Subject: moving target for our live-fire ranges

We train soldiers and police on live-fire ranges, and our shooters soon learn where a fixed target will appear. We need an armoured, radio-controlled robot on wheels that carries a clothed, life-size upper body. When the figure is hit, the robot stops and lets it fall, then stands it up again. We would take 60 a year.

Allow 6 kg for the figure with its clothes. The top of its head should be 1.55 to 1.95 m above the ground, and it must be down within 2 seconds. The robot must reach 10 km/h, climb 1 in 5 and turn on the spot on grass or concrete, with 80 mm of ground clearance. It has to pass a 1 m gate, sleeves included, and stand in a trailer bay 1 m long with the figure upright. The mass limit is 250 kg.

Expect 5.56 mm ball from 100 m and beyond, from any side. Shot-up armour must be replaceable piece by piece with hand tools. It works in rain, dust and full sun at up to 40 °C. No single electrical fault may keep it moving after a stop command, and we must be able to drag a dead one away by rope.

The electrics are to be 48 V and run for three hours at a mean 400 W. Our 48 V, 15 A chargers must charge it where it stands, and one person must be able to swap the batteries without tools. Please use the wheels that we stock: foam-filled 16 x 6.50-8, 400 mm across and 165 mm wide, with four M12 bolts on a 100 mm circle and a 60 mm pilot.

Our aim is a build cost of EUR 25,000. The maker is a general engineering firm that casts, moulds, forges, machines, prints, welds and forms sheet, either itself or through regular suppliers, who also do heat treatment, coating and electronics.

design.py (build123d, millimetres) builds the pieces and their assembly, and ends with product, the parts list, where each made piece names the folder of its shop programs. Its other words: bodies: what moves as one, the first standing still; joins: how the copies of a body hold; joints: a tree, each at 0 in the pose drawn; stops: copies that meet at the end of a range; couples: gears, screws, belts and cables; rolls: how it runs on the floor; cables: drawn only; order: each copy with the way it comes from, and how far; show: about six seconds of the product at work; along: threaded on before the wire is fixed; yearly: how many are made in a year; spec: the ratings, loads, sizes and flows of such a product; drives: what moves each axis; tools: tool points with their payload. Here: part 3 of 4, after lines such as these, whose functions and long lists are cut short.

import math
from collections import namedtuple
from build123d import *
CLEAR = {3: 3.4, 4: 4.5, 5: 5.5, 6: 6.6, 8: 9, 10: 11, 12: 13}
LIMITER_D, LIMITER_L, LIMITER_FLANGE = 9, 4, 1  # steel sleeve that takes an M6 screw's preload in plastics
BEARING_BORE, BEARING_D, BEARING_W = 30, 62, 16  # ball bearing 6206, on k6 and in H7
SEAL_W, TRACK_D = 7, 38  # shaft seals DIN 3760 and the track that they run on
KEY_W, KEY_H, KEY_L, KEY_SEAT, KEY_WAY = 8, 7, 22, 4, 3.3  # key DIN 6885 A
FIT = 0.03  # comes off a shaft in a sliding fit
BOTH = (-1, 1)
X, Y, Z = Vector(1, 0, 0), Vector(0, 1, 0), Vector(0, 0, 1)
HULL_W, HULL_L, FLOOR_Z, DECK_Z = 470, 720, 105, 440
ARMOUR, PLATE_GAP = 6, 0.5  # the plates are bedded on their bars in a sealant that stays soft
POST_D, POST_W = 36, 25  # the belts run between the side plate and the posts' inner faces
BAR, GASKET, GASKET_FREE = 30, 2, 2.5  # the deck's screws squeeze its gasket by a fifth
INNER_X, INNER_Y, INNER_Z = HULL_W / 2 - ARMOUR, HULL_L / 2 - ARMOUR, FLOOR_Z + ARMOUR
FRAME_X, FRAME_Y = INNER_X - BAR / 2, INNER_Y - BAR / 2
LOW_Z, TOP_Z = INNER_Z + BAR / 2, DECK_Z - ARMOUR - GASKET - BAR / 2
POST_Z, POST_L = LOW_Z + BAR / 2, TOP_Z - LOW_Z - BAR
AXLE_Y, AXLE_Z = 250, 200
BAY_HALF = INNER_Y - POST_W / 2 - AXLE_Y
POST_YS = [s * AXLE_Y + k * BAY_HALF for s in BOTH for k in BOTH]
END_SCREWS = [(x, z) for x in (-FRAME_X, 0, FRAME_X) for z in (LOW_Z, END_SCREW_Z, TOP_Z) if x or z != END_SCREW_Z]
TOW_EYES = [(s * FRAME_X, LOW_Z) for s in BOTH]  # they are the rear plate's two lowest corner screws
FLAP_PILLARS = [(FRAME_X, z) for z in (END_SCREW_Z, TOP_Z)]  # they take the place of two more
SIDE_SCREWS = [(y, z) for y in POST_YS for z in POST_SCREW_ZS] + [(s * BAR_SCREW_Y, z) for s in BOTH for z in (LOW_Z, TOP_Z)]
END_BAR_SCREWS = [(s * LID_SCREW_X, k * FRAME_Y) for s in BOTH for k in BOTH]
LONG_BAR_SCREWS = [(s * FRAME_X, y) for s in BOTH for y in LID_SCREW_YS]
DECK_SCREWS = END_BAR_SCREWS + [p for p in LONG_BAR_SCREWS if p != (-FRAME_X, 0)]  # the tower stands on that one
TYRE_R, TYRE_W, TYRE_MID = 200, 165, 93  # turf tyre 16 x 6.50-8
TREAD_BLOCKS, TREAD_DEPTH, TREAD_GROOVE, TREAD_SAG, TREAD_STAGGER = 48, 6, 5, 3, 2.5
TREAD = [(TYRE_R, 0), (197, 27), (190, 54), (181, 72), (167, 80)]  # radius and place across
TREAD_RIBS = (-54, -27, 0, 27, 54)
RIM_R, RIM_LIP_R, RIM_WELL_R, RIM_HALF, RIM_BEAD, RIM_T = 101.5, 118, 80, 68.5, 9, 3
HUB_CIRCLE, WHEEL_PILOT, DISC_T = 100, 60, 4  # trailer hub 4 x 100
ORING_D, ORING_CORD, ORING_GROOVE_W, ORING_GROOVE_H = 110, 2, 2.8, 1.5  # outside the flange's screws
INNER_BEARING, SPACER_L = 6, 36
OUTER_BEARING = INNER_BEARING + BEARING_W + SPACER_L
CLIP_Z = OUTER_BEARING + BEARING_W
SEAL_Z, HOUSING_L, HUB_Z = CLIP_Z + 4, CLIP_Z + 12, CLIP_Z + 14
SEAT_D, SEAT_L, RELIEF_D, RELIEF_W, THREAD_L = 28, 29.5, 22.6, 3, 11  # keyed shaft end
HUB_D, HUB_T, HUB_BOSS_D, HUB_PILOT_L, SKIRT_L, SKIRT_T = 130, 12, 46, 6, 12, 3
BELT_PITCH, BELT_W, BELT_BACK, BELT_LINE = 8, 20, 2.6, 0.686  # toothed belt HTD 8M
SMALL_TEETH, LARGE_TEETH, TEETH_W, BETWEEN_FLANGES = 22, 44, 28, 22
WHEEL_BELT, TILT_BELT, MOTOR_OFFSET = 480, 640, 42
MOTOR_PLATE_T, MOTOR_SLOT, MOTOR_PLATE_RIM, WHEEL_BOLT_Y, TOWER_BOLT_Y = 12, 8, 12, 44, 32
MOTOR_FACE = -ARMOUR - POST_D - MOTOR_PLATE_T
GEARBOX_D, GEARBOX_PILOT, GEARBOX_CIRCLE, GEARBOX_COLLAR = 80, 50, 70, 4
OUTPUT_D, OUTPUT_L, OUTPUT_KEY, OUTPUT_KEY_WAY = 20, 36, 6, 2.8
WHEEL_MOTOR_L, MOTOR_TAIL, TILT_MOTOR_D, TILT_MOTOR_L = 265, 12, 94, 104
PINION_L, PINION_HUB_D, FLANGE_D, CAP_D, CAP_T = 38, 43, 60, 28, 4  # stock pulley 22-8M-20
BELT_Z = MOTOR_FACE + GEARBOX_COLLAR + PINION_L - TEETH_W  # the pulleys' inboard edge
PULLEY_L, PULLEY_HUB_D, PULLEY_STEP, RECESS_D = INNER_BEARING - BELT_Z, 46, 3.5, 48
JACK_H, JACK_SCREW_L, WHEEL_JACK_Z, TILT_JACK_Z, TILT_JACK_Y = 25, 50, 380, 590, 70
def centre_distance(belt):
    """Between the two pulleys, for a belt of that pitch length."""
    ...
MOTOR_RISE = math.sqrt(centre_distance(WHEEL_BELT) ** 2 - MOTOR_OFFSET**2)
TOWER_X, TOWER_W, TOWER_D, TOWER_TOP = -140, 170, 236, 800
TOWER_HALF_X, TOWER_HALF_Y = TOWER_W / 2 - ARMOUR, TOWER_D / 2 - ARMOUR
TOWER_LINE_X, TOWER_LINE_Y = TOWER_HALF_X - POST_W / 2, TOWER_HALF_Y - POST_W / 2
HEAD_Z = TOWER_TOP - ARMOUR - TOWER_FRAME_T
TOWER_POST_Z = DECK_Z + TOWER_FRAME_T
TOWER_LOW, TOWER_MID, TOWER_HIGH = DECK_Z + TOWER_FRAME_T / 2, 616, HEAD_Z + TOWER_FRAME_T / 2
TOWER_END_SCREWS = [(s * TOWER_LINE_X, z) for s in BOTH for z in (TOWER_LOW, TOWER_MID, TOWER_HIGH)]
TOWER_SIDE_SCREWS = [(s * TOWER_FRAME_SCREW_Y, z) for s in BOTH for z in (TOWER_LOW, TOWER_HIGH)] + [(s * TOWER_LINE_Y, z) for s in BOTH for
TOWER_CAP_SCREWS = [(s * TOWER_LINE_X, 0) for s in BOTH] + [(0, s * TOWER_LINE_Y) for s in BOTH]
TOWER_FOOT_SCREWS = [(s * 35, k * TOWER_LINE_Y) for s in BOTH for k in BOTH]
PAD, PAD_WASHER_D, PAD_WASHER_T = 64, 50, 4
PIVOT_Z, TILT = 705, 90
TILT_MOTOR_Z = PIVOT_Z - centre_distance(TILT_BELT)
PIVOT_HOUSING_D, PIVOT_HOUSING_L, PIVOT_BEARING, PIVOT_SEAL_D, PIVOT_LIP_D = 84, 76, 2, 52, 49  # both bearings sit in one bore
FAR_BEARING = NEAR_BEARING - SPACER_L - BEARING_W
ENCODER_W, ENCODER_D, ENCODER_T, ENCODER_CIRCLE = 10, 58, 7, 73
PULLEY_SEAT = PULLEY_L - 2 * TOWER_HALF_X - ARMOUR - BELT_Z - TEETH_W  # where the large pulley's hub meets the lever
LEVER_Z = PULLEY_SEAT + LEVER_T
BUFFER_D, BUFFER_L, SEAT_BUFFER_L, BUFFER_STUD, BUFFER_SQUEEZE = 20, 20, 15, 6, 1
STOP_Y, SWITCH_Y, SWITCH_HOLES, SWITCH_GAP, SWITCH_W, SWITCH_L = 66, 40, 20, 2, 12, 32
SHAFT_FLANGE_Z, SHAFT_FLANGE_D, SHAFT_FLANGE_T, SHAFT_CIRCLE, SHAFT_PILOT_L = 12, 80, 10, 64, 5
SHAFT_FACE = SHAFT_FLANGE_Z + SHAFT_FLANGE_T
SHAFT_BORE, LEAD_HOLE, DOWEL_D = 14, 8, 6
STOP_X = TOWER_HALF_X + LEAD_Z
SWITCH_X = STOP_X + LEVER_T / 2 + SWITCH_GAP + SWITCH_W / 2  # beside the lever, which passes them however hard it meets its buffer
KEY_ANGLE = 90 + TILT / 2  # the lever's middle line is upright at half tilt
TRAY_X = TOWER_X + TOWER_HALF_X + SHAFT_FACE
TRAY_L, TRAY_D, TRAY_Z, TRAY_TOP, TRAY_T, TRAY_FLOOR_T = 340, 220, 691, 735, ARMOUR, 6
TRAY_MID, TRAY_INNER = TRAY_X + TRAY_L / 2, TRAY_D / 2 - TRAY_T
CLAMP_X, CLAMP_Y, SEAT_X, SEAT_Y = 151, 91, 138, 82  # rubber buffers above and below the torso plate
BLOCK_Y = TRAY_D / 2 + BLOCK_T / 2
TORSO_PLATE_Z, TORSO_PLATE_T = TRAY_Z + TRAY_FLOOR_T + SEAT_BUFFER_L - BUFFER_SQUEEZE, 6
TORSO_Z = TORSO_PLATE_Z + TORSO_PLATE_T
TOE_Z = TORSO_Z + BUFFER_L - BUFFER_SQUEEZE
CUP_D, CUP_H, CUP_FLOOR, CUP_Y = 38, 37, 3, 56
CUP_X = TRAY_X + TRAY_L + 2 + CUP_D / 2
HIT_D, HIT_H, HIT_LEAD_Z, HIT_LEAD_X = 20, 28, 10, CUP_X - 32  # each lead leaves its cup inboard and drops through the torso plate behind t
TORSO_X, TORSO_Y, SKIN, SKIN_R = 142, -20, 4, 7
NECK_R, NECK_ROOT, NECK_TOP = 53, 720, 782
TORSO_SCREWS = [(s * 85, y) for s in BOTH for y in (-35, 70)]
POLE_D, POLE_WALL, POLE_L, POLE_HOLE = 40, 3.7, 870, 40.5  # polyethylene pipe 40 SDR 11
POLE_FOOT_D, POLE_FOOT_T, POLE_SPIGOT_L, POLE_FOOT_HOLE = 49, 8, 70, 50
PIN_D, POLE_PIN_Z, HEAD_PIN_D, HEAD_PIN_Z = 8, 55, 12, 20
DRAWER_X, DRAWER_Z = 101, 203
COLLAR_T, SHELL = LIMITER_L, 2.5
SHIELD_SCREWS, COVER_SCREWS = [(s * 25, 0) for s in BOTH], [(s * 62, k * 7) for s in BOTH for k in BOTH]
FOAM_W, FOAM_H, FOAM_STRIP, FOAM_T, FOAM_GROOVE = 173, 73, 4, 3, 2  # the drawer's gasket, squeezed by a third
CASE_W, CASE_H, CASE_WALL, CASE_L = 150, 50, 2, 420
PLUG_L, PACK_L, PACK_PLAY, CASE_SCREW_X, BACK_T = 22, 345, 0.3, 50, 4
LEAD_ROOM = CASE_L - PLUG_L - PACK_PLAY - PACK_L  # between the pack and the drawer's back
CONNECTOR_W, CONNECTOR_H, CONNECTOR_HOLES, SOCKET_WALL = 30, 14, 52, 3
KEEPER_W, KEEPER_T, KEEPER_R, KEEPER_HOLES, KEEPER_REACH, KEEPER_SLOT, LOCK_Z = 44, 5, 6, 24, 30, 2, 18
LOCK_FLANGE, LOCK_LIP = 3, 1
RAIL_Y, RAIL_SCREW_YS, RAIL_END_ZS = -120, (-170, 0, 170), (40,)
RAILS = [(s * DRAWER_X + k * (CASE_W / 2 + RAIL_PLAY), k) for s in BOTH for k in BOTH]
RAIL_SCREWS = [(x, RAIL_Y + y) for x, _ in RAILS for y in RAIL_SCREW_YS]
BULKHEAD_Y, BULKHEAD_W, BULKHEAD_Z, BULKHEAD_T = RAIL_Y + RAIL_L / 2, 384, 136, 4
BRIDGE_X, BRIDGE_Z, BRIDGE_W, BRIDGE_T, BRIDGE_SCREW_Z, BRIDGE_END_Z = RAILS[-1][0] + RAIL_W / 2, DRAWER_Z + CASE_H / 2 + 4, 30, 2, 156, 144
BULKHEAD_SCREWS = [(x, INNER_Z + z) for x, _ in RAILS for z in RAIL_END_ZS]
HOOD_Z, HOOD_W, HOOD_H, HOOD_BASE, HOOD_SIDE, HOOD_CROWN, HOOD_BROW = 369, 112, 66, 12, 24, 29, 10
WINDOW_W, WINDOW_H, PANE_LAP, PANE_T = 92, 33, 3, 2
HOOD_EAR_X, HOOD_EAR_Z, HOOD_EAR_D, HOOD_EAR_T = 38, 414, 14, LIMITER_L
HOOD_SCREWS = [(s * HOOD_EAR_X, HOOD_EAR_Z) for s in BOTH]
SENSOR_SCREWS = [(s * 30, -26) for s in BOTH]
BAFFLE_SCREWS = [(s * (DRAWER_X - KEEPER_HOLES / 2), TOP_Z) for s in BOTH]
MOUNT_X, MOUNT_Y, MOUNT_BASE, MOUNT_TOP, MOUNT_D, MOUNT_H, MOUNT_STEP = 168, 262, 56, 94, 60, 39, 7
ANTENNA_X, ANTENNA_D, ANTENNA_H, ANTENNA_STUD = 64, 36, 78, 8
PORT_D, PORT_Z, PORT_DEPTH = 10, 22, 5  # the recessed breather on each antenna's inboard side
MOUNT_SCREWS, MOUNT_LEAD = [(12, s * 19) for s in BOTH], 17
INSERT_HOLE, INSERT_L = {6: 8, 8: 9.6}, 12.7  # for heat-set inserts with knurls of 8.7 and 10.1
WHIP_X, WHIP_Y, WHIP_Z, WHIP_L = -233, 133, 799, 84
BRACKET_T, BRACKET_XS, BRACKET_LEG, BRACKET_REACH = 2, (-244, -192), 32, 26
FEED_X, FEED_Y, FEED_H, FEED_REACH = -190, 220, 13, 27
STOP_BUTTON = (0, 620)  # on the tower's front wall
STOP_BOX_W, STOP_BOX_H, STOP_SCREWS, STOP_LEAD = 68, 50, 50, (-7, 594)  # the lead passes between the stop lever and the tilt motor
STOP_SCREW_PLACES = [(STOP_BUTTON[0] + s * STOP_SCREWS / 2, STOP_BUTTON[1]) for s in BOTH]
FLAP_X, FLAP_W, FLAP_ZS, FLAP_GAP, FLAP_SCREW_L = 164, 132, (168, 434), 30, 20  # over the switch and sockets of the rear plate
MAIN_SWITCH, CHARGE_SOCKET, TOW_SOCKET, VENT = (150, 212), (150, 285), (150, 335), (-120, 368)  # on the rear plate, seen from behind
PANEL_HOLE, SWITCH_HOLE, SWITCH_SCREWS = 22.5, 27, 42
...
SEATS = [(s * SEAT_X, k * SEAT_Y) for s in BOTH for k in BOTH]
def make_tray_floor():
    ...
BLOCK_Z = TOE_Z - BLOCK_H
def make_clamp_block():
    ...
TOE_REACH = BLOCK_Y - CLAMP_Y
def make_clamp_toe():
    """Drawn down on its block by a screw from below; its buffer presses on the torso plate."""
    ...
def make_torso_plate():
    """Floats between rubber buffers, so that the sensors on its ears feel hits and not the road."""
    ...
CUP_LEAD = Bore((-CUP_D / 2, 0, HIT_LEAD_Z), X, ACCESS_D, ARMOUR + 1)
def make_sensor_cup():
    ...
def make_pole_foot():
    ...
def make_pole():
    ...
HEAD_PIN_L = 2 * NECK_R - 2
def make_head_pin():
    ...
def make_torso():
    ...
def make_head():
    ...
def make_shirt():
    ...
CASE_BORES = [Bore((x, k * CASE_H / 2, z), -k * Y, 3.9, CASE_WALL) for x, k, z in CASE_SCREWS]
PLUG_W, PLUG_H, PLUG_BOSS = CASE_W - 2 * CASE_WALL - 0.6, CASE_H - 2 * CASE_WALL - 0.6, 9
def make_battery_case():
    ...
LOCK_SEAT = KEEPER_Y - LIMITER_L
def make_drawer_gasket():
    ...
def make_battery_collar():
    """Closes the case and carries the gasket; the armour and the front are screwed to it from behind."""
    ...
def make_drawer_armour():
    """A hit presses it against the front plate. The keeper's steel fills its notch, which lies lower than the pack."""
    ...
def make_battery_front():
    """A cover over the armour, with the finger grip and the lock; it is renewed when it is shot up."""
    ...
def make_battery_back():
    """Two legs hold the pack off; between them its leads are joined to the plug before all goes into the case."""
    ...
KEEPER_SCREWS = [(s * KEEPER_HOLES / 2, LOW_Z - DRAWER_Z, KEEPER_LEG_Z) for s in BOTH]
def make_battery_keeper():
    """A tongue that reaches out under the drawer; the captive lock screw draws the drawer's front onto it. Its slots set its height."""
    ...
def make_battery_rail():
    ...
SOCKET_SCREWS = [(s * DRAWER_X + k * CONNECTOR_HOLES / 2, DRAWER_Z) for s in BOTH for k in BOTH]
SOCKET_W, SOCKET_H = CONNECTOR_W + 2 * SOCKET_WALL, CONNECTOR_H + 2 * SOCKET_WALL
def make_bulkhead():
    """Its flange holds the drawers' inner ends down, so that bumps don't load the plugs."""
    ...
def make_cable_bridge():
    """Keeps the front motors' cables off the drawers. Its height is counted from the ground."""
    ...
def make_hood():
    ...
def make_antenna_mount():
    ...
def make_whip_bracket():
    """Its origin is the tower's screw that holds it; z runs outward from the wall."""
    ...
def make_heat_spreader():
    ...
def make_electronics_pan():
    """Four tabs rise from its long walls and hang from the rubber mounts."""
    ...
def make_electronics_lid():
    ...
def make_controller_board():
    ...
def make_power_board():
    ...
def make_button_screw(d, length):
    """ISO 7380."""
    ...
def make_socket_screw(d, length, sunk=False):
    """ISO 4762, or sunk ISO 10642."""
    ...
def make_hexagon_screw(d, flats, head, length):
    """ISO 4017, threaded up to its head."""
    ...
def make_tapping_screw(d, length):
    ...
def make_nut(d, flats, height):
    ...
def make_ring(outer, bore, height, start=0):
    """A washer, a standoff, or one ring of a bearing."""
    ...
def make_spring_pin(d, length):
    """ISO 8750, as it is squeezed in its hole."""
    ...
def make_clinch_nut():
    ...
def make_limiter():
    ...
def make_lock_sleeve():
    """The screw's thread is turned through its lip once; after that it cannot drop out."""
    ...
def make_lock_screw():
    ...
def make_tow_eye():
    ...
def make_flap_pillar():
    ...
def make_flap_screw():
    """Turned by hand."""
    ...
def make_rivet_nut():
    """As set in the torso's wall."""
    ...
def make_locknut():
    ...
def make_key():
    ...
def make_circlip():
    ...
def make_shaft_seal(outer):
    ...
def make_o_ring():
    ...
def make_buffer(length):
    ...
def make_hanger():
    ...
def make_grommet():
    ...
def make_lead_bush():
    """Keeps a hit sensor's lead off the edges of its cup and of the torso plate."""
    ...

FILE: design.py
def make_belt(length):
    """Round the large pulley at the origin and the small one on +x; its teeth are left off."""
    span = centre_distance(length)
    lean = math.asin((LARGE_D - SMALL_D) / 2 / span)
    with BuildPart() as belt:
        with BuildSketch():
            for more, mode in ((BELT_BACK, Mode.ADD), (0, Mode.SUBTRACT)):
                large, small = LARGE_D / 2 + more, SMALL_D / 2 + more
                a, b = ([(x + r * math.sin(lean), s * r * math.cos(lean)) for s in BOTH] for x, r in ((0, large), (span, small)))
                with BuildLine():
                    ThreePointArc(a[1], (-large, 0), a[0])
                    Line(a[0], b[0])
                    ThreePointArc(b[0], (span + small, 0), b[1])
                    Line(b[1], a[1])
                make_face(mode=mode)
        extrude(amount=BELT_W)
    return belt.part


# ================================================================ bought: wheels
def across(points):
    """A half profile (radius, z) and its mirror image, from -z to +z."""
    return [(r, -z) for r, z in points[::-1] if z] + points


RIM_BED = [(RIM_WELL_R, RIM_HALF - RIM_BEAD - 2), (RIM_R, RIM_HALF - RIM_BEAD)]
TYRE_HOLLOW = [(RIM_LIP_R, RIM_HALF - RIM_BEAD), (135, 70), (156, 72), (172, 62), (183, 30)]
DISC_Z = HUB_Z + HUB_T - TYRE_MID


def make_rim():
    with BuildPart() as rim:
        with BuildSketch(Plane.XZ):
            inside = [(RIM_WELL_R - RIM_T, RIM_HALF - RIM_BEAD + 1), (RIM_R - RIM_T, RIM_HALF - RIM_BEAD + RIM_T), (RIM_R - RIM_T, RIM_HALF + 1), (RIM_R, RIM_HALF + RIM_T), (RIM_LIP_R, RIM_HALF + RIM_T)]
            Polygon(*across([*RIM_BED, (RIM_R, RIM_HALF), (RIM_LIP_R, RIM_HALF)]), *across(inside)[::-1], align=None)
        revolve(axis=Axis.Z)
        with BuildSketch(Plane.XY.offset(DISC_Z)):
            Circle(RIM_WELL_R - 1)
            holes(WHEEL_PILOT + 0.1, [(0, 0)])
            holes(CLEAR[12], HUB_BOLTS)
        extrude(amount=DISC_T)
    return rim.part


def tread_cutter():
    """One scalloped groove across the tread, on the +x side."""
    with BuildPart() as cutter:
        edges = [-TYRE_W / 2 - 2, *TREAD_RIBS, TYRE_W / 2 + 2]
        with BuildSketch(Plane.YZ.offset(TREAD[-1][0] - TREAD_DEPTH)):
            for k, (a, b) in enumerate(zip(edges, edges[1:])):
                y, a, b = TREAD_STAGGER * (k % 2), a + 1, b - 1
                with BuildLine():
                    SagittaArc((y, a), (y, b), TREAD_SAG)
                    Line((y, b), (y + TREAD_GROOVE, b))
                    SagittaArc((y + TREAD_GROOVE, b), (y + TREAD_GROOVE, a), -TREAD_SAG)
                    Line((y + TREAD_GROOVE, a), (y, a))
                make_face()
        extrude(amount=TYRE_R / 4)
        with BuildSketch(Plane.XZ):
            Polygon((0, -TYRE_W / 2 - 2), *across([(r - TREAD_DEPTH + 1, z) for r, z in TREAD[:-1]] + [(TREAD[-1][0] - TREAD_DEPTH, TYRE_W / 2 - 5)]), (0, TYRE_W / 2 + 2), align=None)
        extrude(amount=TYRE_R / 4, both=True, mode=Mode.SUBTRACT)
    return cutter.part


def make_tyre():
    with BuildPart() as tyre:
        with BuildSketch(Plane.XZ):
            with BuildLine():
                Polyline(*across(TREAD))
                for s in BOTH:
                    ThreePointArc((TREAD[-1][0], s * TREAD[-1][1]), (152, s * TYRE_W / 2), (RIM_LIP_R + 1, s * (RIM_HALF + 6)))
                    Polyline(*[(r, s * z) for r, z in [(RIM_LIP_R + 1, RIM_HALF + 6), (RIM_LIP_R + 1, RIM_HALF), (RIM_R, RIM_HALF), RIM_BED[1], TYRE_HOLLOW[0]]])
                Polyline(*across(TYRE_HOLLOW[::-1]))
            make_face()
            with Locations([(r, s * z) for r, z in TREAD[:3] for s in BOTH if z or s > 0]):
                Rectangle(2 * TREAD_DEPTH, TREAD_GROOVE, mode=Mode.SUBTRACT)
        revolve(axis=Axis.Z)
        with PolarLocations(0, TREAD_BLOCKS):
            add(tread_cutter(), mode=Mode.SUBTRACT)
    return tyre.part


def make_tyre_filling():
    with BuildPart() as filling:
        with BuildSketch(Plane.XZ):
            Polygon(*across(TYRE_HOLLOW[::-1]), *across(RIM_BED)[::-1], align=None)
        revolve(axis=Axis.Z)
    return filling.part


# ================================================================ bought: drives and electrics
GEARBOX_THREADS = [Bore((x, y, 0), -Z, 6, 14) for x, y in GEARBOX_SCREWS]
OUTPUT_THREAD = Bore((0, 0, GEARBOX_COLLAR + OUTPUT_L), -Z, 6, 18)


def gearbox_face():
    peg(GEARBOX_PILOT, 3)
    peg(25.4, 14, (0, 0, -11), mode=Mode.SUBTRACT)
    drill(GEARBOX_THREADS)


def make_wheel_gearmotor():
    with BuildPart() as motor:
        peg(GEARBOX_D, 72, along=-Z)
        for start, end, corner in ((-72, -90, 5), (-91, -214, 12)):
            with BuildSketch(Plane.XY.offset(start)):
                RectangleRounded(GEARBOX_D, GEARBOX_D, corner)
            extrude(amount=end - start)
        peg(GEARBOX_D - 6, WHEEL_MOTOR_L, along=-Z)
        peg(22, WHEEL_MOTOR_L + MOTOR_TAIL, along=-Z)
        gearbox_face()
    return motor.part


TILT_PLUG_Z, TILT_PLUG_R = -40, 52


def make_tilt_gearmotor():
    """One housing round output bearing, strain-wave gear, frameless motor, brake and encoder."""
    with BuildPart() as motor:
        d = TILT_MOTOR_D
        revolve(half_section([(d - 14, -TILT_MOTOR_L), (d - 10, -82), (d, -80), (d, -30), (d - 4, -30), (d - 4, -28), (d, -28), (d, 0)]), Axis.Z)
        peg(18, TILT_PLUG_R, (0, 0, TILT_PLUG_Z), -X)
        gearbox_face()
    return motor.part


def make_gearbox_output():
    with BuildPart() as output:
        tip = GEARBOX_COLLAR + OUTPUT_L
        revolve(half_section([(25, -10), (25, GEARBOX_COLLAR), (OUTPUT_D - FIT, GEARBOX_COLLAR), (OUTPUT_D - FIT, tip - 1), (OUTPUT_D - 2, tip)]), Axis.Z)
        block((5, OUTPUT_KEY - FIT, OUTPUT_L - 6), (OUTPUT_D / 2, 0, GEARBOX_COLLAR + 3))
        drill([OUTPUT_THREAD])
    return output.part


def make_small_pulley():
    with BuildPart() as pulley:
        start, flange = PINION_L - TEETH_W, (TEETH_W - BETWEEN_FLANGES) / 2
        peg(PINION_HUB_D, start)
        extrude(Plane.XY.offset(start + flange) * pulley_teeth(SMALL_TEETH), amount=BETWEEN_FLANGES)
        revolve(half_section([(FLANGE_D, start), (FLANGE_D, start + 2), (SMALL_D + 0.5, start + flange)]), Axis.Z)
        revolve(half_section([(SMALL_D + 0.5, PINION_L - flange), (FLANGE_D, PINION_L - 2), (FLANGE_D, PINION_L)]), Axis.Z)
        drill([Bore((0, 0, 0), Z, OUTPUT_D, PINION_L, sink=OUTPUT_D + 1)])
        keyway(OUTPUT_D, OUTPUT_KEY, OUTPUT_KEY_WAY)
    return pulley.part


def make_encoder_stator():
    with BuildPart() as stator:
        with BuildSketch():
            SlotCenterToCenter(ENCODER_CIRCLE, 10, rotation=90)
            holes(CLEAR[4], ENCODER_SCREWS)
        extrude(amount=EAR_T)
        peg(ENCODER_D, ENCODER_T, (0, 0, -EAR_T))
        Hole(TRACK_D / 2 + 0.5)
        block((16, 12, 2 * EAR_T), (ENCODER_D / 2 + 5, 0, 0))
    return stator.part


def make_limit_switch():
    with BuildPart() as switch:
        block((SWITCH_W, SWITCH_HOLES + 8, EAR_T))
        block((SWITCH_W, SWITCH_W, SWITCH_L))
        drill([Bore((0, s * SWITCH_HOLES / 2, EAR_T), -Z, CLEAR[3], EAR_T) for s in BOTH])
    return switch.part


def make_unit(size, sockets):
    """A unit that stands on a base with two ears; sockets (x, y, diameter) stand on its top."""
    with BuildPart() as unit:
        ears = ear_holes(size)
        with BuildSketch():
            SlotCenterPoint((0, 0), ears[1], 2 * EAR_REACH - 1)
            holes(CLEAR[4], ears)
        extrude(amount=EAR_T)
        with BuildSketch():
            RectangleRounded(size[0], size[1], 3)
        extrude(amount=size[2])
        for x, y, d in sockets:
            peg(d, SOCKET_RISE, (x, y, size[2]))
    return unit.part


DRIVER_SOCKETS = {"supply": (-8, 38, 13), "motor": (8, 60, 16), "chain in": (8, 30, 9), "chain out": (8, 12, 9)}  # across, height and diameter, on the rear face
CHOPPER_SOCKETS = {"supply": (0, -52, 13)}
BUS_SOCKETS = {**{x: (x + DRIVER_SOCKETS["supply"][0], 0, 13) for x in DRIVER_XS}, "feed": (-140, 0, 13), "left pack": (-106, 0, 13), "right pack": (96, 0, 13), "chopper": (140, 0, 13),
               "charge": (-124, 0, 9), "return": (-62, 0, 7), "precharge": (-53, 0, 7)}
CONTACTOR_SOCKETS = {"in": (-12, 10, 12), "out": (-12, -10, 12), "coil": (12, 0, 10)}
FUSE_SOCKETS = {"in": (0, 24, 12), "out": (0, -24, 12), "logic": (6, -4, 8), "charge": (-6, 6, 8)}
COMPUTER_SOCKETS = {"power": (-20, -44, 9), "controller": (-28, -26, 9), "radio": (-28, -4, 9), "receiver": (-28, 26, 9), "obstacle": (28, 30, 9)}
RECEIVER_SOCKETS = {"data": (26, -12, 9), "left antenna": (4, 0, 8), "right antenna": (22, 8, 8)}
RADIO_SOCKETS = {"data": (26, 10, 9), "antenna": (-16, 8, 8), "power": (22, -10, 11)}
RELAY_SOCKETS = {"terminals": (30, -30, 14)}


def module_threads(size, d):
    return [Bore((x, y, 0), Z, d, 2 * d + 2) for x, y in module_holes(size)]


def make_module(size, sockets, screw=4):
    """A cased unit, screwed down from underneath."""
    with BuildPart() as module:
        block(size)
        fillet(module.edges().filter_by(Axis.Z), 3)
        drill(module_threads(size, screw))
        for x, y, d in sockets.values():
            peg(d, SOCKET_RISE, (x, y, size[2]))
    return module.part


def make_servo_driver():
    with BuildPart() as driver:
        block(DRIVER_SIZE)
        drill(module_threads(DRIVER_SIZE, 6))
        for x, z, d in DRIVER_SOCKETS.values():
            peg(d, SOCKET_RISE, (x, DRIVER_SIZE[1] / 2, z), Y)
    return driver.part


def make_wall_socket(d):
    """A keyed round socket; its collar lies outside the wall, and its thread takes a nut inside."""
    with BuildPart() as socket:
        revolve(half_section([(d, -SOCKET_REACH), (d, 0), (1.45 * d, 0), (1.45 * d, 3), (d, 3), (d, SOCKET_REACH)]), Axis.Z)
    return socket.part


PANEL_SOCKET_L = 24


def make_panel_socket():
    """With its screwed cap on."""
    with BuildPart() as socket:
        revolve(half_section([(20, -PANEL_SOCKET_L), (20, -16), (22, -16), (22, 0), (31, 0), (31, 3), (27, 3), (27, 16), (25, 18)]), Axis.Z)
    return socket.part


HIT_SOCKET_D, HIT_SOCKET_L, HIT_SOCKET_NOSE = SHAFT_BORE - 0.1, 12, 6


def make_hit_socket():
    """Seals the pivot's bore; the mannequin's leads plug into it."""
    with BuildPart() as socket:
        revolve(half_section([(HIT_SOCKET_D - 1, -HIT_SOCKET_L), (HIT_SOCKET_D, 1 - HIT_SOCKET_L), (HIT_SOCKET_D, 0), (18, 0), (18, 1.5), (8, 1.5), (8, HIT_SOCKET_NOSE)]), Axis.Z)
    return socket.part


def make_battery_pack():
    with BuildPart() as pack:
        block((PLUG_W, PLUG_H, PACK_L))
        fillet(pack.edges().filter_by(Axis.Z), 6)
    return pack.part


def connector_flange(z, hole):
    block((CONNECTOR_HOLES + 10, SOCKET_H + 2, EAR_T), (0, 0, z))
    drill([Bore((s * CONNECTOR_HOLES / 2, 0, z + EAR_T), -Z, hole, EAR_T) for s in BOTH])


PLUG_NOSE, PLUG_TAIL, SOCKET_TAIL = 19, 8, 22


def make_battery_plug():
    with BuildPart() as plug:
        block((CONNECTOR_W, CONNECTOR_H, PLUG_NOSE + PLUG_TAIL), (0, 0, -PLUG_TAIL))
        chamfer(plug.faces().sort_by(Axis.Z)[-1].edges(), 2)
        connector_flange(0, 3.9)
    return plug.part


def make_battery_socket():
    with BuildPart() as socket:
        mouth = -12
        block((SOCKET_W, SOCKET_H, SOCKET_TAIL - mouth), (0, 0, mouth))
        connector_flange(0, CLEAR[4])
        block((CONNECTOR_W + 0.4, CONNECTOR_H + 0.4, 14), (0, 0, mouth), Mode.SUBTRACT)
    return socket.part


MAIN_SWITCH_L, SWITCH_STUDS = 38, 24
MAIN_SWITCH_THREADS = [Bore((s * SWITCH_SCREWS / 2, 0, 0), -Z, 5, 12) for s in BOTH]


def make_main_switch():
    with BuildPart() as switch:
        block((54, 48, MAIN_SWITCH_L - 6), (0, 0, 6 - MAIN_SWITCH_L))
        for s in BOTH:
            peg(14, MAIN_SWITCH_L, (s * SWITCH_STUDS / 2, 0, 0), -Z)
        peg(SWITCH_HOLE - 1, 16)
        block((8, SWITCH_HOLE - 3, 30))
        drill(MAIN_SWITCH_THREADS)
    return switch.part


STOP_BUTTON_L = 46
STOP_THREADS = [Bore((s * STOP_SCREWS / 2, 0, -STOP_BOX_H), Z, 5, 12) for s in BOTH]


def make_stop_button():
    """In its own box, whose back lies on the wall."""
    with BuildPart() as button:
        block((STOP_BOX_W, STOP_BOX_W, STOP_BOX_H), (0, 0, -STOP_BOX_H))
        drill(STOP_THREADS)
        revolve(half_section([(20, -STOP_BUTTON_L), (20, -16), (22, -16), (22, 0), (60, 0), (66, 34)], [(0, -STOP_BUTTON_L), (0, 30), (30, 30), (40, 25), (40, 18), (22, 18), (22, 4), (54, 4), (60, 34)]), Axis.Z)
    return button.part


def make_vent():
    with BuildPart() as vent:
        revolve(half_section([(12, -14), (12, 0), (18, 0), (18, 5), (14, 7)]), Axis.Z)
    return vent.part


SENSOR_L = 27


def make_obstacle_sensor():
    with BuildPart() as sensor:
        block((WINDOW_W + 4, WINDOW_H + 1, SENSOR_L))
        block((WINDOW_W - 16, 2 * 16, EAR_T), (0, -16, 0))
        for s in BOTH:
            peg(22, 2, (s * 22, 0, 0), -Z)
        drill([Bore((x, y, EAR_T), -Z, 3.9, EAR_T) for x, y in SENSOR_SCREWS])
    return sensor.part


def make_pane():
    with BuildPart() as pane:
        block((WINDOW_W + 2 * PANE_LAP, WINDOW_H + 2 * PANE_LAP, PANE_T))
    return pane.part


def make_antenna():
    with BuildPart() as antenna:
        revolve(half_section([(8, -ANTENNA_STUD), (8, 0), (ANTENNA_D + 2, 0), (ANTENNA_D, 12), (ANTENNA_D - 3, ANTENNA_H)]), Axis.Z)
        fillet(antenna.faces().sort_by(Axis.Z)[-1].edges(), 4)
        peg(PORT_D, PORT_DEPTH, (-ANTENNA_D / 2, 0, PORT_Z), X, Mode.SUBTRACT)
    return antenna.part


WHIP_STUD = 10


def make_whip():
    with BuildPart() as whip:
        revolve(half_section([(6, -WHIP_STUD), (6, 0), (14, 0), (14, 14), (8, 46), (6, WHIP_L - 2), (4, WHIP_L)]), Axis.Z)
    return whip.part


def make_feed_through():
    with BuildPart() as elbow:
        revolve(half_section([(6, -ARMOUR), (6, 0), (15, 0), (15, 4), (12, 4), (12, FEED_H + 6)]), Axis.Z)
        peg(11, FEED_REACH, (0, 0, FEED_H), -X)
    return elbow.part


HIT_STUD = CUP_FLOOR + TORSO_PLATE_T


def make_hit_sensor():
    with BuildPart() as sensor:
        revolve(half_section([(6, -HIT_STUD), (6, 0), (HIT_D, 0), (HIT_D, HIT_H - 8)]), Axis.Z)
        with BuildSketch(Plane.XY.offset(HIT_H - 8)):
            RegularPolygon(7, 6, major_radius=False)
        extrude(amount=8)
    return sensor.part


# ================================================================ where things stand
def facing(at, way, x=None):
    return Plane(at, x_dir=x, z_dir=way).location


def on(place, points, z, flip=False):
    """Places at points of a face; flipped, they look the other way."""
    return [place * Pos(x, y, z) * Rot(180 * flip, 0, 0) for x, y in points]


HALF_TURN, FLIP = Rot(0, 0, 180), Rot(0, 180, 0)
FRONT = facing((0, -INNER_Y, 0), -Y, X)
REAR = HALF_TURN * FRONT
RIGHT = facing((INNER_X, 0, 0), X, Y)
SIDES = [HALF_TURN * RIGHT, RIGHT]
FLOOR, DECK = Pos(0, 0, FLOOR_Z), Pos(0, 0, DECK_Z - ARMOUR)
WHEELS = {"front left": (-1, -1), "rear left": (-1, 1), "front right": (1, -1), "rear right": (1, 1)}
CORNERS = [facing((s * HULL_W / 2, k * AXLE_Y, AXLE_Z), s * X, s * Y) for s, k in WHEELS.values()]
TOWER = Pos(TOWER_X, 0, 0)
TOWER_ENDS = [TOWER * turn * facing((0, -TOWER_HALF_Y, 0), -Y, X) for turn in (Rot(), HALF_TURN)]
TOWER_SIDES = [TOWER * turn * facing((TOWER_HALF_X, 0, 0), X, Y) for turn in (HALF_TURN, Rot())]
TOWER_BAY = TOWER_SIDES[0] * Pos(0, PIVOT_Z, ARMOUR)
PIVOT = TOWER_SIDES[1] * Pos(0, PIVOT_Z, 0)
SHAFT = PIVOT * Rot(0, 0, KEY_ANGLE)
PIVOT_HOUSING = PIVOT * FLIP
MOTORS = [c * Pos(MOTOR_OFFSET, MOTOR_RISE, MOTOR_FACE) for c in CORNERS] + [TOWER_BAY * Pos(0, TILT_MOTOR_Z - PIVOT_Z, MOTOR_FACE)]
JACKS = [c * Pos(0, WHEEL_JACK_Z - AXLE_Z, MOTOR_FACE) for c in CORNERS] + [TOWER_BAY * Pos(0, TILT_JACK_Z - PIVOT_Z, MOTOR_FACE)]
JACK_SCREWS = [j * Pos(MOTOR_OFFSET, JACK_H / 2, MOTOR_PLATE_T / 2) for j in JACKS[:4]]
TILT_JACK_SCREWS = on(MOTORS[4], [(s * TILT_JACK_Y, TILT_PLATE_TOP + JACK_SCREW_L) for s in BOTH], MOTOR_PLATE_T / 2)

BAYS = [*CORNERS, PIVOT * Pos(0, 0, FAR_BEARING - INNER_BEARING)]
BEARINGS = [bay * Pos(0, 0, z) for bay in BAYS for z in (INNER_BEARING, OUTER_BEARING)]
SHAFT_ENDS = [(c, *end) for c in CORNERS for end in AXLE_ENDS] + [(SHAFT, *SHAFT_END)]
PLATE_BOLTS = [p for m, bolts in zip(MOTORS, [WHEEL_PLATE_BOLTS] * 4 + [TOWER_PLATE_BOLTS]) for p in on(Pos(0, 0, round(m.position.Z) - m.position.Z) * m, bolts, 0, True)]
TOWER_HEAD = TOWER * Pos(0, 0, HEAD_Z)
TRAY = Pos(TRAY_MID, 0, 0)
TRAY_END, TRAY_RIM = PIVOT * Pos(0, 0, SHAFT_FACE), facing((TRAY_X + TRAY_L - TRAY_T, 0, TRAY_Z), X, Y)
TRAY_ARMOUR_SCREWS = [
    *[p for s in BOTH for p in on(facing((TRAY_X, s * (TRAY_D / 2 + ARMOUR), TRAY_Z), -Y, X), TRAY_CHEEK_SCREWS, 0, s > 0)],
    *on(TRAY_END, TRAY_END_SCREWS, TRAY_T + ARMOUR),
    *on(TRAY_RIM, TRAY_RIM_SCREWS, TRAY_T + ARMOUR),
]
CLAMPS = [TRAY * Pos(s * CLAMP_X, k * BLOCK_Y, 0) * Rot(0, 0, 90 - 90 * k) for s in BOTH for k in BOTH]
CUPS = [Pos(CUP_X, s * CUP_Y, TORSO_Z) for s in BOTH]
MANNEQUIN = Pos(TORSO_X, TORSO_Y, TORSO_Z)
DRAWERS = [FRONT * Pos(s * DRAWER_X, DRAWER_Z, ARMOUR) for s in BOTH]
DRAWER_BACKS = [d * Pos(0, 0, -CASE_L) * FLIP for d in DRAWERS]
BULKHEAD = facing((0, BULKHEAD_Y, 0), Y, -X)
HOOD = FRONT * Pos(0, HOOD_Z, ARMOUR)
MOUNTS = [Pos(s * MOUNT_X, MOUNT_Y, DECK_Z) * Rot(0, 0, 90 - 90 * s) for s in BOTH]
WHIP_SCREW = (TOWER_LINE_X, TOWER_HIGH)
SPREADER = Pos(0, 0, SPREADER_Z)
BOX = Pos(BOX_X, 0, BOX_Z)
WALL = {name: BOX * facing((x, k * BOX_W / 2, BOX_SOCKET_Z), k * Y) for name, (k, x) in (BOX_SOCKETS | COAX_SOCKETS).items()}
FEEDS = [Pos(FEED_X, FEED_Y, DECK_Z), *(m * Pos(MOUNT_LEAD, 0, 0) * HALF_TURN for m in MOUNTS)]
IMU = Pos(IMU_X, IMU_Y, DECK_Z - ARMOUR - IMU_BLOCK[2])
WASHER_T = 1.6

if __name__ == "__main__":
    m10x12, m10x16, m10x25, m10x35 = (make_button_screw(10, length) for length in (12, 16, 25, 35))
    m6x12, m6x16, m6x20, m6x25 = (make_button_screw(6, length) for length in (12, 16, 20, 25))
    m8x16, m5x16, m5x20, m4x8, m4x10 = (make_button_screw(*size) for size in ((8, 16), (5, 16), (5, 20), (4, 8), (4, 10)))
    m8x30, m6x50, m3x6, m3x10 = (make_socket_screw(*size) for size in ((8, 30), (6, JACK_SCREW_L), (3, 6), (3, 10)))
    sunk20, sunk25 = (make_socket_screw(6, length, sunk=True) for length in (20, 25))
    hexagon_screw, lead_bush = make_hexagon_screw(6, 10, 4, JACK_SCREW_L), make_lead_bush()
    tapping, plug_tapping, long_tapping = (make_tapping_screw(3.5, length) for length in (9.5, 13, 19))
    inner_ring, outer_ring = make_ring(40.2, BEARING_BORE, BEARING_W), make_ring(BEARING_D, 40.6, BEARING_W)
    washer, standoff, limiter = make_ring(16, 8.4, WASHER_T), make_ring(STANDOFF_D, 3, STANDOFF_H), make_limiter()
    wheel_bolt, locknut, key, circlip = make_hexagon_screw(12, 18, 7.5, 20), make_locknut(), make_key(), make_circlip()
    clinch_nut, buffer, seat_buffer, hanger = make_clinch_nut(), make_buffer(BUFFER_L), make_buffer(SEAT_BUFFER_L), make_hanger()
    side_plate, long_bar, end_bar, post = make_side_plate(), make_long_bar(), make_end_bar(), make_post()
    housing, axle, spacer, outer_spacer, hub = make_axle_housing(), make_stub_axle(), make_bearing_spacer(), make_outer_spacer(), make_wheel_hub()
    axle_seal, o_ring, rim, tyre, filling = make_shaft_seal(BEARING_D), make_o_ring(), make_rim(), make_tyre(), make_tyre_filling()
    large_pulley, small_pulley, pulley_cap, wheel_belt = make_large_pulley(), make_small_pulley(), make_pulley_cap(), make_belt(WHEEL_BELT)
    wheel_motor_plate, jack, wheel_gearmotor, output = make_wheel_motor_plate(), make_wheel_jack_bar(), make_wheel_gearmotor(), make_gearbox_output()
    tower_post, limit_switch, tow_eye, feed_through = make_tower_post(), make_limit_switch(), make_tow_eye(), make_feed_through()
    cheek, clamp_block, toe, cup, hit_sensor = make_tray_cheek(), make_clamp_block(), make_clamp_toe(), make_sensor_cup(), make_hit_sensor()
    case, battery_front, battery_back, pack = make_battery_case(), make_battery_front(), make_battery_back(), make_battery_pack()
    keeper, rail, battery_plug, battery_socket = make_battery_keeper(), make_battery_rail(), make_battery_plug(), make_battery_socket()
    collar, shield, lock_sleeve, lock_screw = make_battery_collar(), make_drawer_armour(), make_lock_sleeve(), make_lock_screw()
    drawer_gasket, mount, antenna = make_drawer_gasket(), make_antenna_mount(), make_antenna()
    driver, contactor = make_servo_driver(), make_unit(CONTACTOR_SIZE, CONTACTOR_SOCKETS.values())
    box_socket, coax_socket, panel_socket = make_wall_socket(BOX_SOCKET_D), make_wall_socket(COAX_D), make_panel_socket()
    thin_nut, coax_nut, panel_nut = make_nut(12, 18, 6), make_nut(COAX_D, 8, 2), make_nut(22, 27, 6)
    belt_z = BELT_Z + (TEETH_W - BELT_W) / 2

    assembly = Compound(children=[
        FLOOR * make_floor_plate(),  # Floor plate-1
        FRONT * make_front_plate(),  # Front plate-1
        REAR * make_rear_plate(),  # Rear plate-1
        *[side * side_plate for side in SIDES],  # Side plate
        DECK * make_deck_plate(),  # Deck plate-1
        DECK * Pos(0, 0, -(GASKET + GASKET_FREE) / 2) * make_deck_gasket(),  # Deck gasket-1
        *[Pos(s * FRAME_X, 0, z) * turn * long_bar for s in BOTH for z, turn in ((LOW_Z, Rot()), (TOP_Z, FLIP))],  # Long bar
        *[turn * Pos(0, -FRAME_Y, z) * end_bar for z in (LOW_Z, TOP_Z) for turn in (Rot(), HALF_TURN)],  # End bar
        *[Pos(s * (INNER_X - POST_D / 2), y, POST_Z) * Rot(0, 0, 90 - 90 * s) * post for s in BOTH for y in POST_YS],  # Post
        *[p * m10x25 for p in on(FLOOR, END_BAR_SCREWS + LONG_BAR_SCREWS, 0, True)],  # Floor screw
        *[end * Pos(*at, ARMOUR) * m10x25 for end in (FRONT, REAR) for at in END_SCREWS if end is FRONT or at not in TOW_EYES + FLAP_PILLARS],  # End screw
        *[p * tow_eye for p in on(REAR, TOW_EYES, ARMOUR)],  # Tow eye
        *[p * make_flap_pillar() for p in on(REAR, FLAP_PILLARS, ARMOUR)],  # Flap pillar
        REAR * Pos(0, 0, ARMOUR + FLAP_GAP) * make_rear_flap(),  # Rear flap-1
        *[p * make_flap_screw() for p in on(REAR, FLAP_PILLARS, 2 * ARMOUR + FLAP_GAP)],  # Flap screw
        *[p * m10x25 for side in SIDES for p in on(side, SIDE_SCREWS, ARMOUR)],  # Side screw
        *[p * m10x25 for p in on(DECK, DECK_SCREWS, ARMOUR)],  # Deck screw

        *[c * housing for c in CORNERS],  # Axle housing
        *[c * Pos(0, 0, ORING_GROOVE_H / 2) * o_ring for c in CORNERS],  # Flange O-ring
        *[p * m6x16 for c in CORNERS for p in on(c, HOUSING_SCREWS, -ARMOUR, True)],  # Housing screw
        *[p * inner_ring for p in BEARINGS],  # Bearing inner ring
        *[p * outer_ring for p in BEARINGS],  # Bearing outer ring
        *[bay * Pos(0, 0, INNER_BEARING + BEARING_W) * spacer for bay in BAYS],  # Bearing spacer
        *[bay * Pos(0, 0, INNER_BEARING + BEARING_W) * outer_spacer for bay in BAYS],  # Outer spacer
        *[p * circlip for p in [c * Pos(0, 0, CLIP_Z) for c in CORNERS] + [PIVOT_HOUSING * Pos(0, 0, PIVOT_CLIP)]],  # Circlip
        *[c * Pos(0, 0, SEAL_Z) * axle_seal for c in CORNERS],  # Axle seal
        *[c * axle for c in CORNERS],  # Stub axle
        *[p * key for p in [c * Pos(SEAT_D / 2 - KEY_SEAT, 0, key_place(*end)) for c, *end in SHAFT_ENDS] + [SHAFT * Pos(BEARING_BORE / 2 - KEY_SEAT, 0, LEVER_KEY_Z)]],  # Key
        *[c * Pos(0, 0, start + way * SEAT_L) * Rot(90 - 90 * way, 0, 0) * locknut for c, start, way in SHAFT_ENDS],  # Locknut
        *[c * Pos(0, 0, HUB_Z) * hub for c in CORNERS],  # Wheel hub
        *[p * wheel_bolt for c in CORNERS for p in on(c, HUB_BOLTS, HUB_Z + HUB_T + DISC_T)],  # Wheel bolt with thread lock
        *[c * Pos(0, 0, TYRE_MID) * rim for c in CORNERS],  # Rim
        *[c * Pos(0, 0, TYRE_MID) * tyre for c in CORNERS],  # Tyre
        *[c * Pos(0, 0, TYRE_MID) * filling for c in CORNERS],  # Tyre filling

        *[p * large_pulley for p in [c * Pos(0, 0, BELT_Z) for c in CORNERS] + [SHAFT * Pos(0, 0, PULLEY_SEAT - PULLEY_L)]],  # Large pulley
        *[m * Pos(0, 0, GEARBOX_COLLAR) * small_pulley for m in MOTORS],  # Small pulley
        *[m * Pos(0, 0, GEARBOX_COLLAR + PINION_L) * pulley_cap for m in MOTORS],  # Pulley cap
        *[m * Pos(0, 0, GEARBOX_COLLAR + PINION_L + CAP_T) * sunk20 for m in MOTORS],  # Pulley screw
        *[c * Pos(0, 0, belt_z) * Rot(0, 0, math.degrees(math.atan2(MOTOR_RISE, MOTOR_OFFSET))) * wheel_belt for c in CORNERS],  # Wheel belt
        TOWER_BAY * Pos(0, 0, belt_z) * Rot(0, 0, -90) * make_belt(TILT_BELT),  # Tilt belt-1
        *[m * wheel_motor_plate for m in MOTORS[:4]],  # Wheel motor plate
        MOTORS[4] * make_tilt_motor_plate(),  # Tilt motor plate-1
        *[m * wheel_gearmotor for m in MOTORS[:4]],  # Wheel gearmotor
        *[m * output for m in MOTORS[:4]],  # Wheel gearmotor output
        MOTORS[4] * make_tilt_gearmotor(),  # Tilt gearmotor-1
        MOTORS[4] * output,  # Tilt gearmotor output-1
        *[p * sunk25 for m in MOTORS for p in on(m, GEARBOX_SCREWS, MOTOR_PLATE_T)],  # Gearbox screw
        *[p * washer for p in PLATE_BOLTS],  # Plate washer
        *[p * Pos(0, 0, WASHER_T) * m8x30 for p in PLATE_BOLTS],  # Plate bolt
        *[j * jack for j in JACKS[:4]],  # Wheel jack bar
        JACKS[4] * make_tilt_jack_bar(),  # Tilt jack bar-1
        *[p * m8x30 for j, half in zip(JACKS, [BAY_HALF] * 4 + [TOWER_LINE_Y]) for p in on(j, [(s * half, 0) for s in BOTH], 0, True)],  # Jack bolt
        *[p * Rot(-90, 0, 0) * m6x50 for p in JACK_SCREWS],  # Jack screw
        *[p * Rot(-90, 0, 0) * hexagon_screw for p in TILT_JACK_SCREWS],  # Tilt jack screw

        TOWER_ENDS[0] * make_tower_front_wall(),  # Tower front wall-1
        TOWER_ENDS[1] * make_tower_end_wall(),  # Tower end wall-1
        TOWER_SIDES[0] * make_tower_outer_wall(),  # Tower outer wall-1
        TOWER_SIDES[1] * make_tower_inner_wall(),  # Tower inner wall-1
        TOWER * Pos(0, 0, TOWER_TOP - ARMOUR) * make_tower_cap(),  # Tower cap-1
        TOWER * Pos(0, 0, TOWER_TOP) * make_top_pad(),  # Top pad-1
        TOWER * Pos(0, 0, TOWER_TOP + ARMOUR) * make_ring(PAD_WASHER_D, 10.5, PAD_WASHER_T),  # Pad washer-1
        TOWER * Pos(0, 0, TOWER_TOP + ARMOUR + PAD_WASHER_T) * m10x35,  # Pad screw-1
        TOWER * Pos(0, 0, DECK_Z) * make_tower_foot(),  # Tower foot-1
        TOWER_HEAD * make_tower_head(),  # Tower head-1
        *[TOWER * turn * Pos(TOWER_HALF_X - POST_D / 2, s * TOWER_LINE_Y, TOWER_POST_Z) * tower_post for turn in (HALF_TURN, Rot()) for s in BOTH],  # Tower post
        *[wall * Pos(*at, ARMOUR + BRACKET_T * (wall is TOWER_ENDS[1] and at == WHIP_SCREW)) * m10x25 for wall in TOWER_ENDS for at in TOWER_END_SCREWS],  # Tower end screw
        *[p * m10x25 for wall in TOWER_SIDES for p in on(wall, TOWER_SIDE_SCREWS, ARMOUR)],  # Tower side screw
        *[p * m10x25 for p in on(TOWER, TOWER_CAP_SCREWS, TOWER_TOP)],  # Tower cap screw
        *[p * m10x25 for p in on(TOWER * DECK, TOWER_FOOT_SCREWS, 0, True)],  # Tower foot screw

        PIVOT_HOUSING * make_pivot_housing(),  # Pivot housing-1
        *[p * m6x20 for p in on(PIVOT, PIVOT_SCREWS, ARMOUR)],  # Pivot screw
        PIVOT * make_shaft_seal(PIVOT_SEAL_D),  # Pivot seal-1
        SHAFT * make_pivot_shaft(),  # Pivot shaft-1
        SHAFT * Pos(*SHAFT_DOWEL.at) * Pos(0, 0, -SHAFT_FLANGE_T) * make_spring_pin(DOWEL_D, SHAFT_FLANGE_T + TRAY_T),  # Tray dowel-1
        SHAFT * Pos(0, 0, SHAFT_TIP) * make_hit_socket(),  # Hit socket-1
        SHAFT * Pos(0, 0, LEVER_Z) * Rot(180, 0, 0) * make_stop_lever(),  # Stop lever-1
        PIVOT * Pos(0, 0, FAR_BEARING - ENCODER_W) * make_ring(TRACK_D, BEARING_BORE + FIT, ENCODER_W),  # Encoder rotor-1
        PIVOT_HOUSING * Pos(0, 0, PIVOT_HOUSING_L) * HALF_TURN * make_encoder_stator(),  # Encoder stator-1
        *[p * m4x10 for p in on(PIVOT_HOUSING, ENCODER_SCREWS, PIVOT_HOUSING_L + EAR_T)],  # Encoder screw
        *[p * buffer for p in on(TOWER_HEAD, [(STOP_X, s * STOP_Y) for s in BOTH], 0, True)],  # Stop buffer
        *[p * limit_switch for p in on(TOWER_HEAD, [(SWITCH_X, s * SWITCH_Y) for s in BOTH], 0, True)],  # Limit switch
        *[p * m3x10 for p in on(TOWER_HEAD, SWITCH_SCREW_PLACES, -EAR_T, True)],  # Limit switch screw

        PIVOT * Pos(0, 0, SHAFT_FACE) * make_tray_end(),  # Tray end-1
        *[facing((TRAY_X, y, TRAY_Z), -Y, X) * cheek for y in (-TRAY_INNER, TRAY_D / 2)],  # Tray cheek
        facing((TRAY_X + TRAY_L - TRAY_T, 0, TRAY_Z), X, Y) * make_tray_rim(),  # Tray rim-1
        TRAY * Pos(0, 0, TRAY_Z) * make_tray_floor(),  # Tray floor-1
        *[p * m8x16 for p in on(PIVOT, TRAY_BOLTS, SHAFT_FACE + TRAY_T)],  # Tray screw
        *[facing((TRAY_X, y, TRAY_Z), -Y, X) * make_cheek_armour() for y in (-TRAY_D / 2, TRAY_D / 2 + ARMOUR)],  # Cheek armour
        TRAY_END * Pos(0, 0, TRAY_T) * make_end_armour(),  # End armour-1
        TRAY_RIM * Pos(0, 0, TRAY_T) * make_rim_armour(),  # Rim armour-1
        *[p * m6x12 for p in TRAY_ARMOUR_SCREWS],  # Tray armour screw
        *[c * Pos(0, 0, BLOCK_Z) * clamp_block for c in CLAMPS],  # Clamp block
        *[c * Pos(0, 0, TOE_Z) * toe for c in CLAMPS],  # Clamp toe
        *[c * Pos(0, 0, BLOCK_Z) * FLIP * m6x50 for c in CLAMPS],  # Clamp screw
        *[c * Pos(0, -TOE_REACH, TOE_Z) * FLIP * buffer for c in CLAMPS],  # Clamp buffer
        *[p * seat_buffer for p in on(TRAY, SEATS, TRAY_Z + TRAY_FLOOR_T)],  # Seat buffer
        TRAY * Pos(0, 0, TORSO_PLATE_Z) * make_torso_plate(),  # Torso plate-1
        *[p * cup for p in CUPS],  # Sensor cup
        *[p * Pos(0, 0, CUP_FLOOR) * hit_sensor for p in CUPS],  # Hit sensor
        *[p * lead_bush for p in [c * Pos(CUP_LEAD.at) * Rot(0, -90, 0) for c in CUPS] + [Pos(HIT_LEAD_X, s * CUP_Y, TORSO_Z) for s in BOTH]],  # Lead bush
        MANNEQUIN * make_pole_foot(),  # Pole foot-1
        MANNEQUIN * Pos(0, 0, -TORSO_PLATE_T) * FLIP * m10x25,  # Pole screw-1
        MANNEQUIN * Pos(0, 0, POLE_FOOT_T) * make_pole(),  # Pole-1
        MANNEQUIN * facing((0, -POLE_D / 2, POLE_PIN_Z), Y) * make_spring_pin(PIN_D, POLE_D),  # Pole pin-1
        MANNEQUIN * make_torso(),  # Torso-1
        *[p * make_rivet_nut() for p in on(MANNEQUIN, TORSO_SCREWS, 0)],  # Rivet nut
        *[p * m5x20 for p in on(MANNEQUIN, TORSO_SCREWS, -TORSO_PLATE_T, True)],  # Torso screw
        MANNEQUIN * Pos(0, 0, NECK_TOP) * make_head(),  # Head-1
        MANNEQUIN * facing((-HEAD_PIN_L / 2, 0, NECK_TOP + HEAD_PIN_Z), X) * make_head_pin(),  # Head pin-1
        MANNEQUIN * make_shirt(),  # Shirt-1

        *[Pos(x, RAIL_Y, INNER_Z) * Rot(0, 0, 90 - 90 * k) * rail for x, k in RAILS],  # Battery rail
        *[p * m6x20 for p in on(FLOOR, RAIL_SCREWS, 0, True)],  # Rail screw
        BULKHEAD * make_bulkhead(),  # Bulkhead-1
        *[p * m6x20 for p in on(BULKHEAD, BULKHEAD_SCREWS, BULKHEAD_T)],  # Bulkhead screw
        Pos(0, RAIL_Y, 0) * make_cable_bridge(),  # Cable bridge-1
        *[facing((s * (BRIDGE_X + BRIDGE_T), RAIL_Y, BRIDGE_SCREW_Z), s * X) * m6x16 for s in BOTH],  # Bridge screw
        *[BULKHEAD * Pos(-s * DRAWER_X, DRAWER_Z, BULKHEAD_T) * battery_socket for s in BOTH],  # Battery socket
        *[p * m4x8 for p in on(BULKHEAD, SOCKET_SCREWS, BULKHEAD_T + EAR_T)],  # Socket screw
        *[d * keeper for d in DRAWERS],  # Battery keeper
        *[d * Pos(at) * FLIP * m6x16 for d in DRAWERS for at in KEEPER_SCREWS],  # Keeper screw
        *[d * case for d in DRAWERS],  # Battery case
        *[d * collar for d in DRAWERS],  # Battery collar
        *[d * Pos(0, 0, COLLAR_T) * shield for d in DRAWERS],  # Drawer armour
        *[p * limiter for d in DRAWERS for p in on(d, SHIELD_SCREWS, 0, True)],  # Armour sleeve
        *[p * m6x12 for d in DRAWERS for p in on(d, SHIELD_SCREWS, -LIMITER_FLANGE, True)],  # Armour screw
        *[d * battery_front for d in DRAWERS],  # Battery front
        *[p * long_tapping for d in DRAWERS for p in on(d, COVER_SCREWS, 0, True)],  # Front screw
        *[d * Pos(0, 0, FOAM_GROOVE - FOAM_T) * drawer_gasket for d in DRAWERS],  # Drawer gasket
        *[d * battery_back for d in DRAWER_BACKS],  # Battery back
        *[d * Pos(0, 0, LEAD_ROOM - CASE_L) * pack for d in DRAWERS],  # Battery pack
        *[d * facing(bore.at, -bore.along) * tapping for d in DRAWERS for bore in CASE_BORES],  # Case screw
        *[d * Pos(0, 0, BACK_T) * battery_plug for d in DRAWER_BACKS],  # Battery plug
        *[d * Pos(s * CONNECTOR_HOLES / 2, 0, BACK_T + EAR_T) * plug_tapping for d in DRAWER_BACKS for s in BOTH],  # Plug screw
        *[d * facing((0, LOCK_SEAT, LOCK_Z), -Y) * lock_sleeve for d in DRAWERS],  # Lock sleeve
        *[d * facing((0, LOCK_SEAT - LOCK_FLANGE, LOCK_Z), -Y) * lock_screw for d in DRAWERS],  # Lock screw

        HOOD * make_hood(),  # Hood-1
        HOOD * Pos(0, 0, 0.1) * make_pane(),  # Pane-1
        *[p * limiter for p in on(FRONT, HOOD_SCREWS, ARMOUR + HOOD_EAR_T)],  # Hood sleeve
        *[p * m6x25 for p in on(FRONT, HOOD_SCREWS, ARMOUR + HOOD_EAR_T + LIMITER_FLANGE)],  # Hood screw
        HOOD * Pos(0, 0, -ARMOUR) * FLIP * make_obstacle_sensor(),  # Obstacle sensor-1
        *[p * long_tapping for p in on(HOOD, SENSOR_SCREWS, -ARMOUR - EAR_T, True)],  # Sensor screw
        FRONT * Pos(0, 0, -BAR - ARMOUR) * make_window_baffle(),  # Window baffle-1
        *[p * m6x20 for p in on(FRONT, BAFFLE_SCREWS, -BAR - ARMOUR, True)],  # Baffle screw
        *[p * mount for p in MOUNTS],  # Antenna mount
        *[p * make_ring(INSERT_HOLE[6], 6, INSERT_L, -INSERT_L) for m in MOUNTS for p in on(m, MOUNT_SCREWS, 0, True)],  # Mount insert
        *[p * m6x16 for m in MOUNTS for p in on(m, MOUNT_SCREWS, -ARMOUR, True)],  # Mount screw
        *[p * Pos(ANTENNA_X, 0, MOUNT_H) * make_ring(INSERT_HOLE[8], 8, INSERT_L, -INSERT_L) for p in MOUNTS],  # Antenna insert
        *[p * Pos(ANTENNA_X, 0, MOUNT_H) * antenna for p in MOUNTS],  # Satellite antenna
        TOWER_ENDS[1] * Pos(*WHIP_SCREW, ARMOUR) * make_whip_bracket(),  # Whip bracket-1
        Pos(WHIP_X, WHIP_Y, WHIP_Z) * make_whip(),  # Whip antenna-1
        Pos(WHIP_X, WHIP_Y, WHIP_Z - BRACKET_T) * FLIP * make_nut(6, 10, 5.2),  # Whip nut-1
        *[p * feed_through for p in FEEDS],  # Feed-through
        TOWER_ENDS[0] * Pos(*STOP_BUTTON, ARMOUR + STOP_BOX_H) * make_stop_button(),  # Stop button-1
        *[p * m5x16 for p in on(TOWER_ENDS[0], STOP_SCREW_PLACES, 0, True)],  # Stop button screw
        REAR * Pos(*CHARGE_SOCKET, ARMOUR) * panel_socket,  # Charge socket-1
        REAR * Pos(*TOW_SOCKET, ARMOUR) * panel_socket,  # Tow socket-1
        *[p * panel_nut for p in on(REAR, [CHARGE_SOCKET, TOW_SOCKET], 0, True)],  # Panel nut
        REAR * Pos(*VENT, ARMOUR) * make_vent(),  # Vent-1
        REAR * Pos(*VENT, 0) * FLIP * thin_nut,  # Vent nut-1
        REAR * Pos(*MAIN_SWITCH, 0) * make_main_switch(),  # Main switch-1
        *[REAR * Pos(*MAIN_SWITCH, ARMOUR) * Pos(*bore.at) * m5x16 for bore in MAIN_SWITCH_THREADS],  # Main switch screw

        Pos(0, 0, INNER_Z) * make_heat_spreader(),  # Heat spreader-1
        *[p * m6x12 for p in on(FLOOR, SPREADER_SCREWS, 0, True)],  # Spreader screw
        *[SPREADER * Pos(x, DRIVER_Y) * driver for x in DRIVER_XS],  # Servo driver
        SPREADER * Pos(*CHOPPER_AT) * make_module(CHOPPER_SIZE, CHOPPER_SOCKETS, 6),  # Brake chopper-1
        *[p * m6x25 for p in on(FLOOR, DRIVER_SCREWS, 0, True)],  # Driver screw
        *[SPREADER * Pos(*at) * contactor for at in CONTACTOR_ATS],  # Contactor

        SPREADER * Pos(*BUS_AT) * make_unit(BUS_SIZE, BUS_SOCKETS.values()),  # Bus block-1
        SPREADER * Pos(*FUSE_AT) * make_unit(FUSE_SIZE, FUSE_SOCKETS.values()),  # Main fuse-1
        *[p * m4x10 for p in on(SPREADER, UNIT_SCREWS, EAR_T)],  # Unit screw

        BOX * make_electronics_pan(),  # Electronics pan-1
        BOX * make_electronics_lid(),  # Electronics lid-1
        *[p * hanger for p in on(BOX, HANGERS, TAB_Z)],  # Rubber mount
        *[p * m10x12 for p in on(BOX, HANGERS, TAB_Z - BOX_T, True)],  # Pan screw
        *[p * m10x16 for p in on(DECK, [(BOX_X + x, y) for x, y in HANGERS] + IMU_SCREWS, ARMOUR)],  # Hanger screw
        *[BOX * facing((s * (BOX_L / 2 - BOX_T), y, z), -s * X) * clinch_nut for s, y, z in LID_SCREWS],  # Clinch nut
        *[BOX * facing((s * (BOX_L / 2 + BOX_T), y, z), s * X) * m4x8 for s, y, z in LID_SCREWS],  # Lid screw
        *[WALL[name] * box_socket for name in BOX_SOCKETS],  # Box socket
        *[WALL[name] * Pos(0, 0, -BOX_T) * FLIP * thin_nut for name in BOX_SOCKETS],  # Box socket nut
        *[WALL[name] * coax_socket for name in COAX_SOCKETS],  # Coaxial socket
        *[WALL[name] * Pos(0, 0, -BOX_T) * FLIP * coax_nut for name in COAX_SOCKETS],  # Coaxial nut
        DECK * Pos(*TOWER_HOLE) * make_grommet(),  # Deck grommet-1
        *[p * standoff for p in on(BOX, STANDOFFS, 0)],  # Standoff
        BOX * Pos(*CONTROLLER_AT, STANDOFF_H) * make_controller_board(),  # Controller board-1
        BOX * Pos(*POWER_AT, STANDOFF_H) * make_power_board(),  # Power board-1
        *[p * m3x6 for p in on(BOX, STANDOFFS, STANDOFF_H + BOARD_T)],  # Board screw
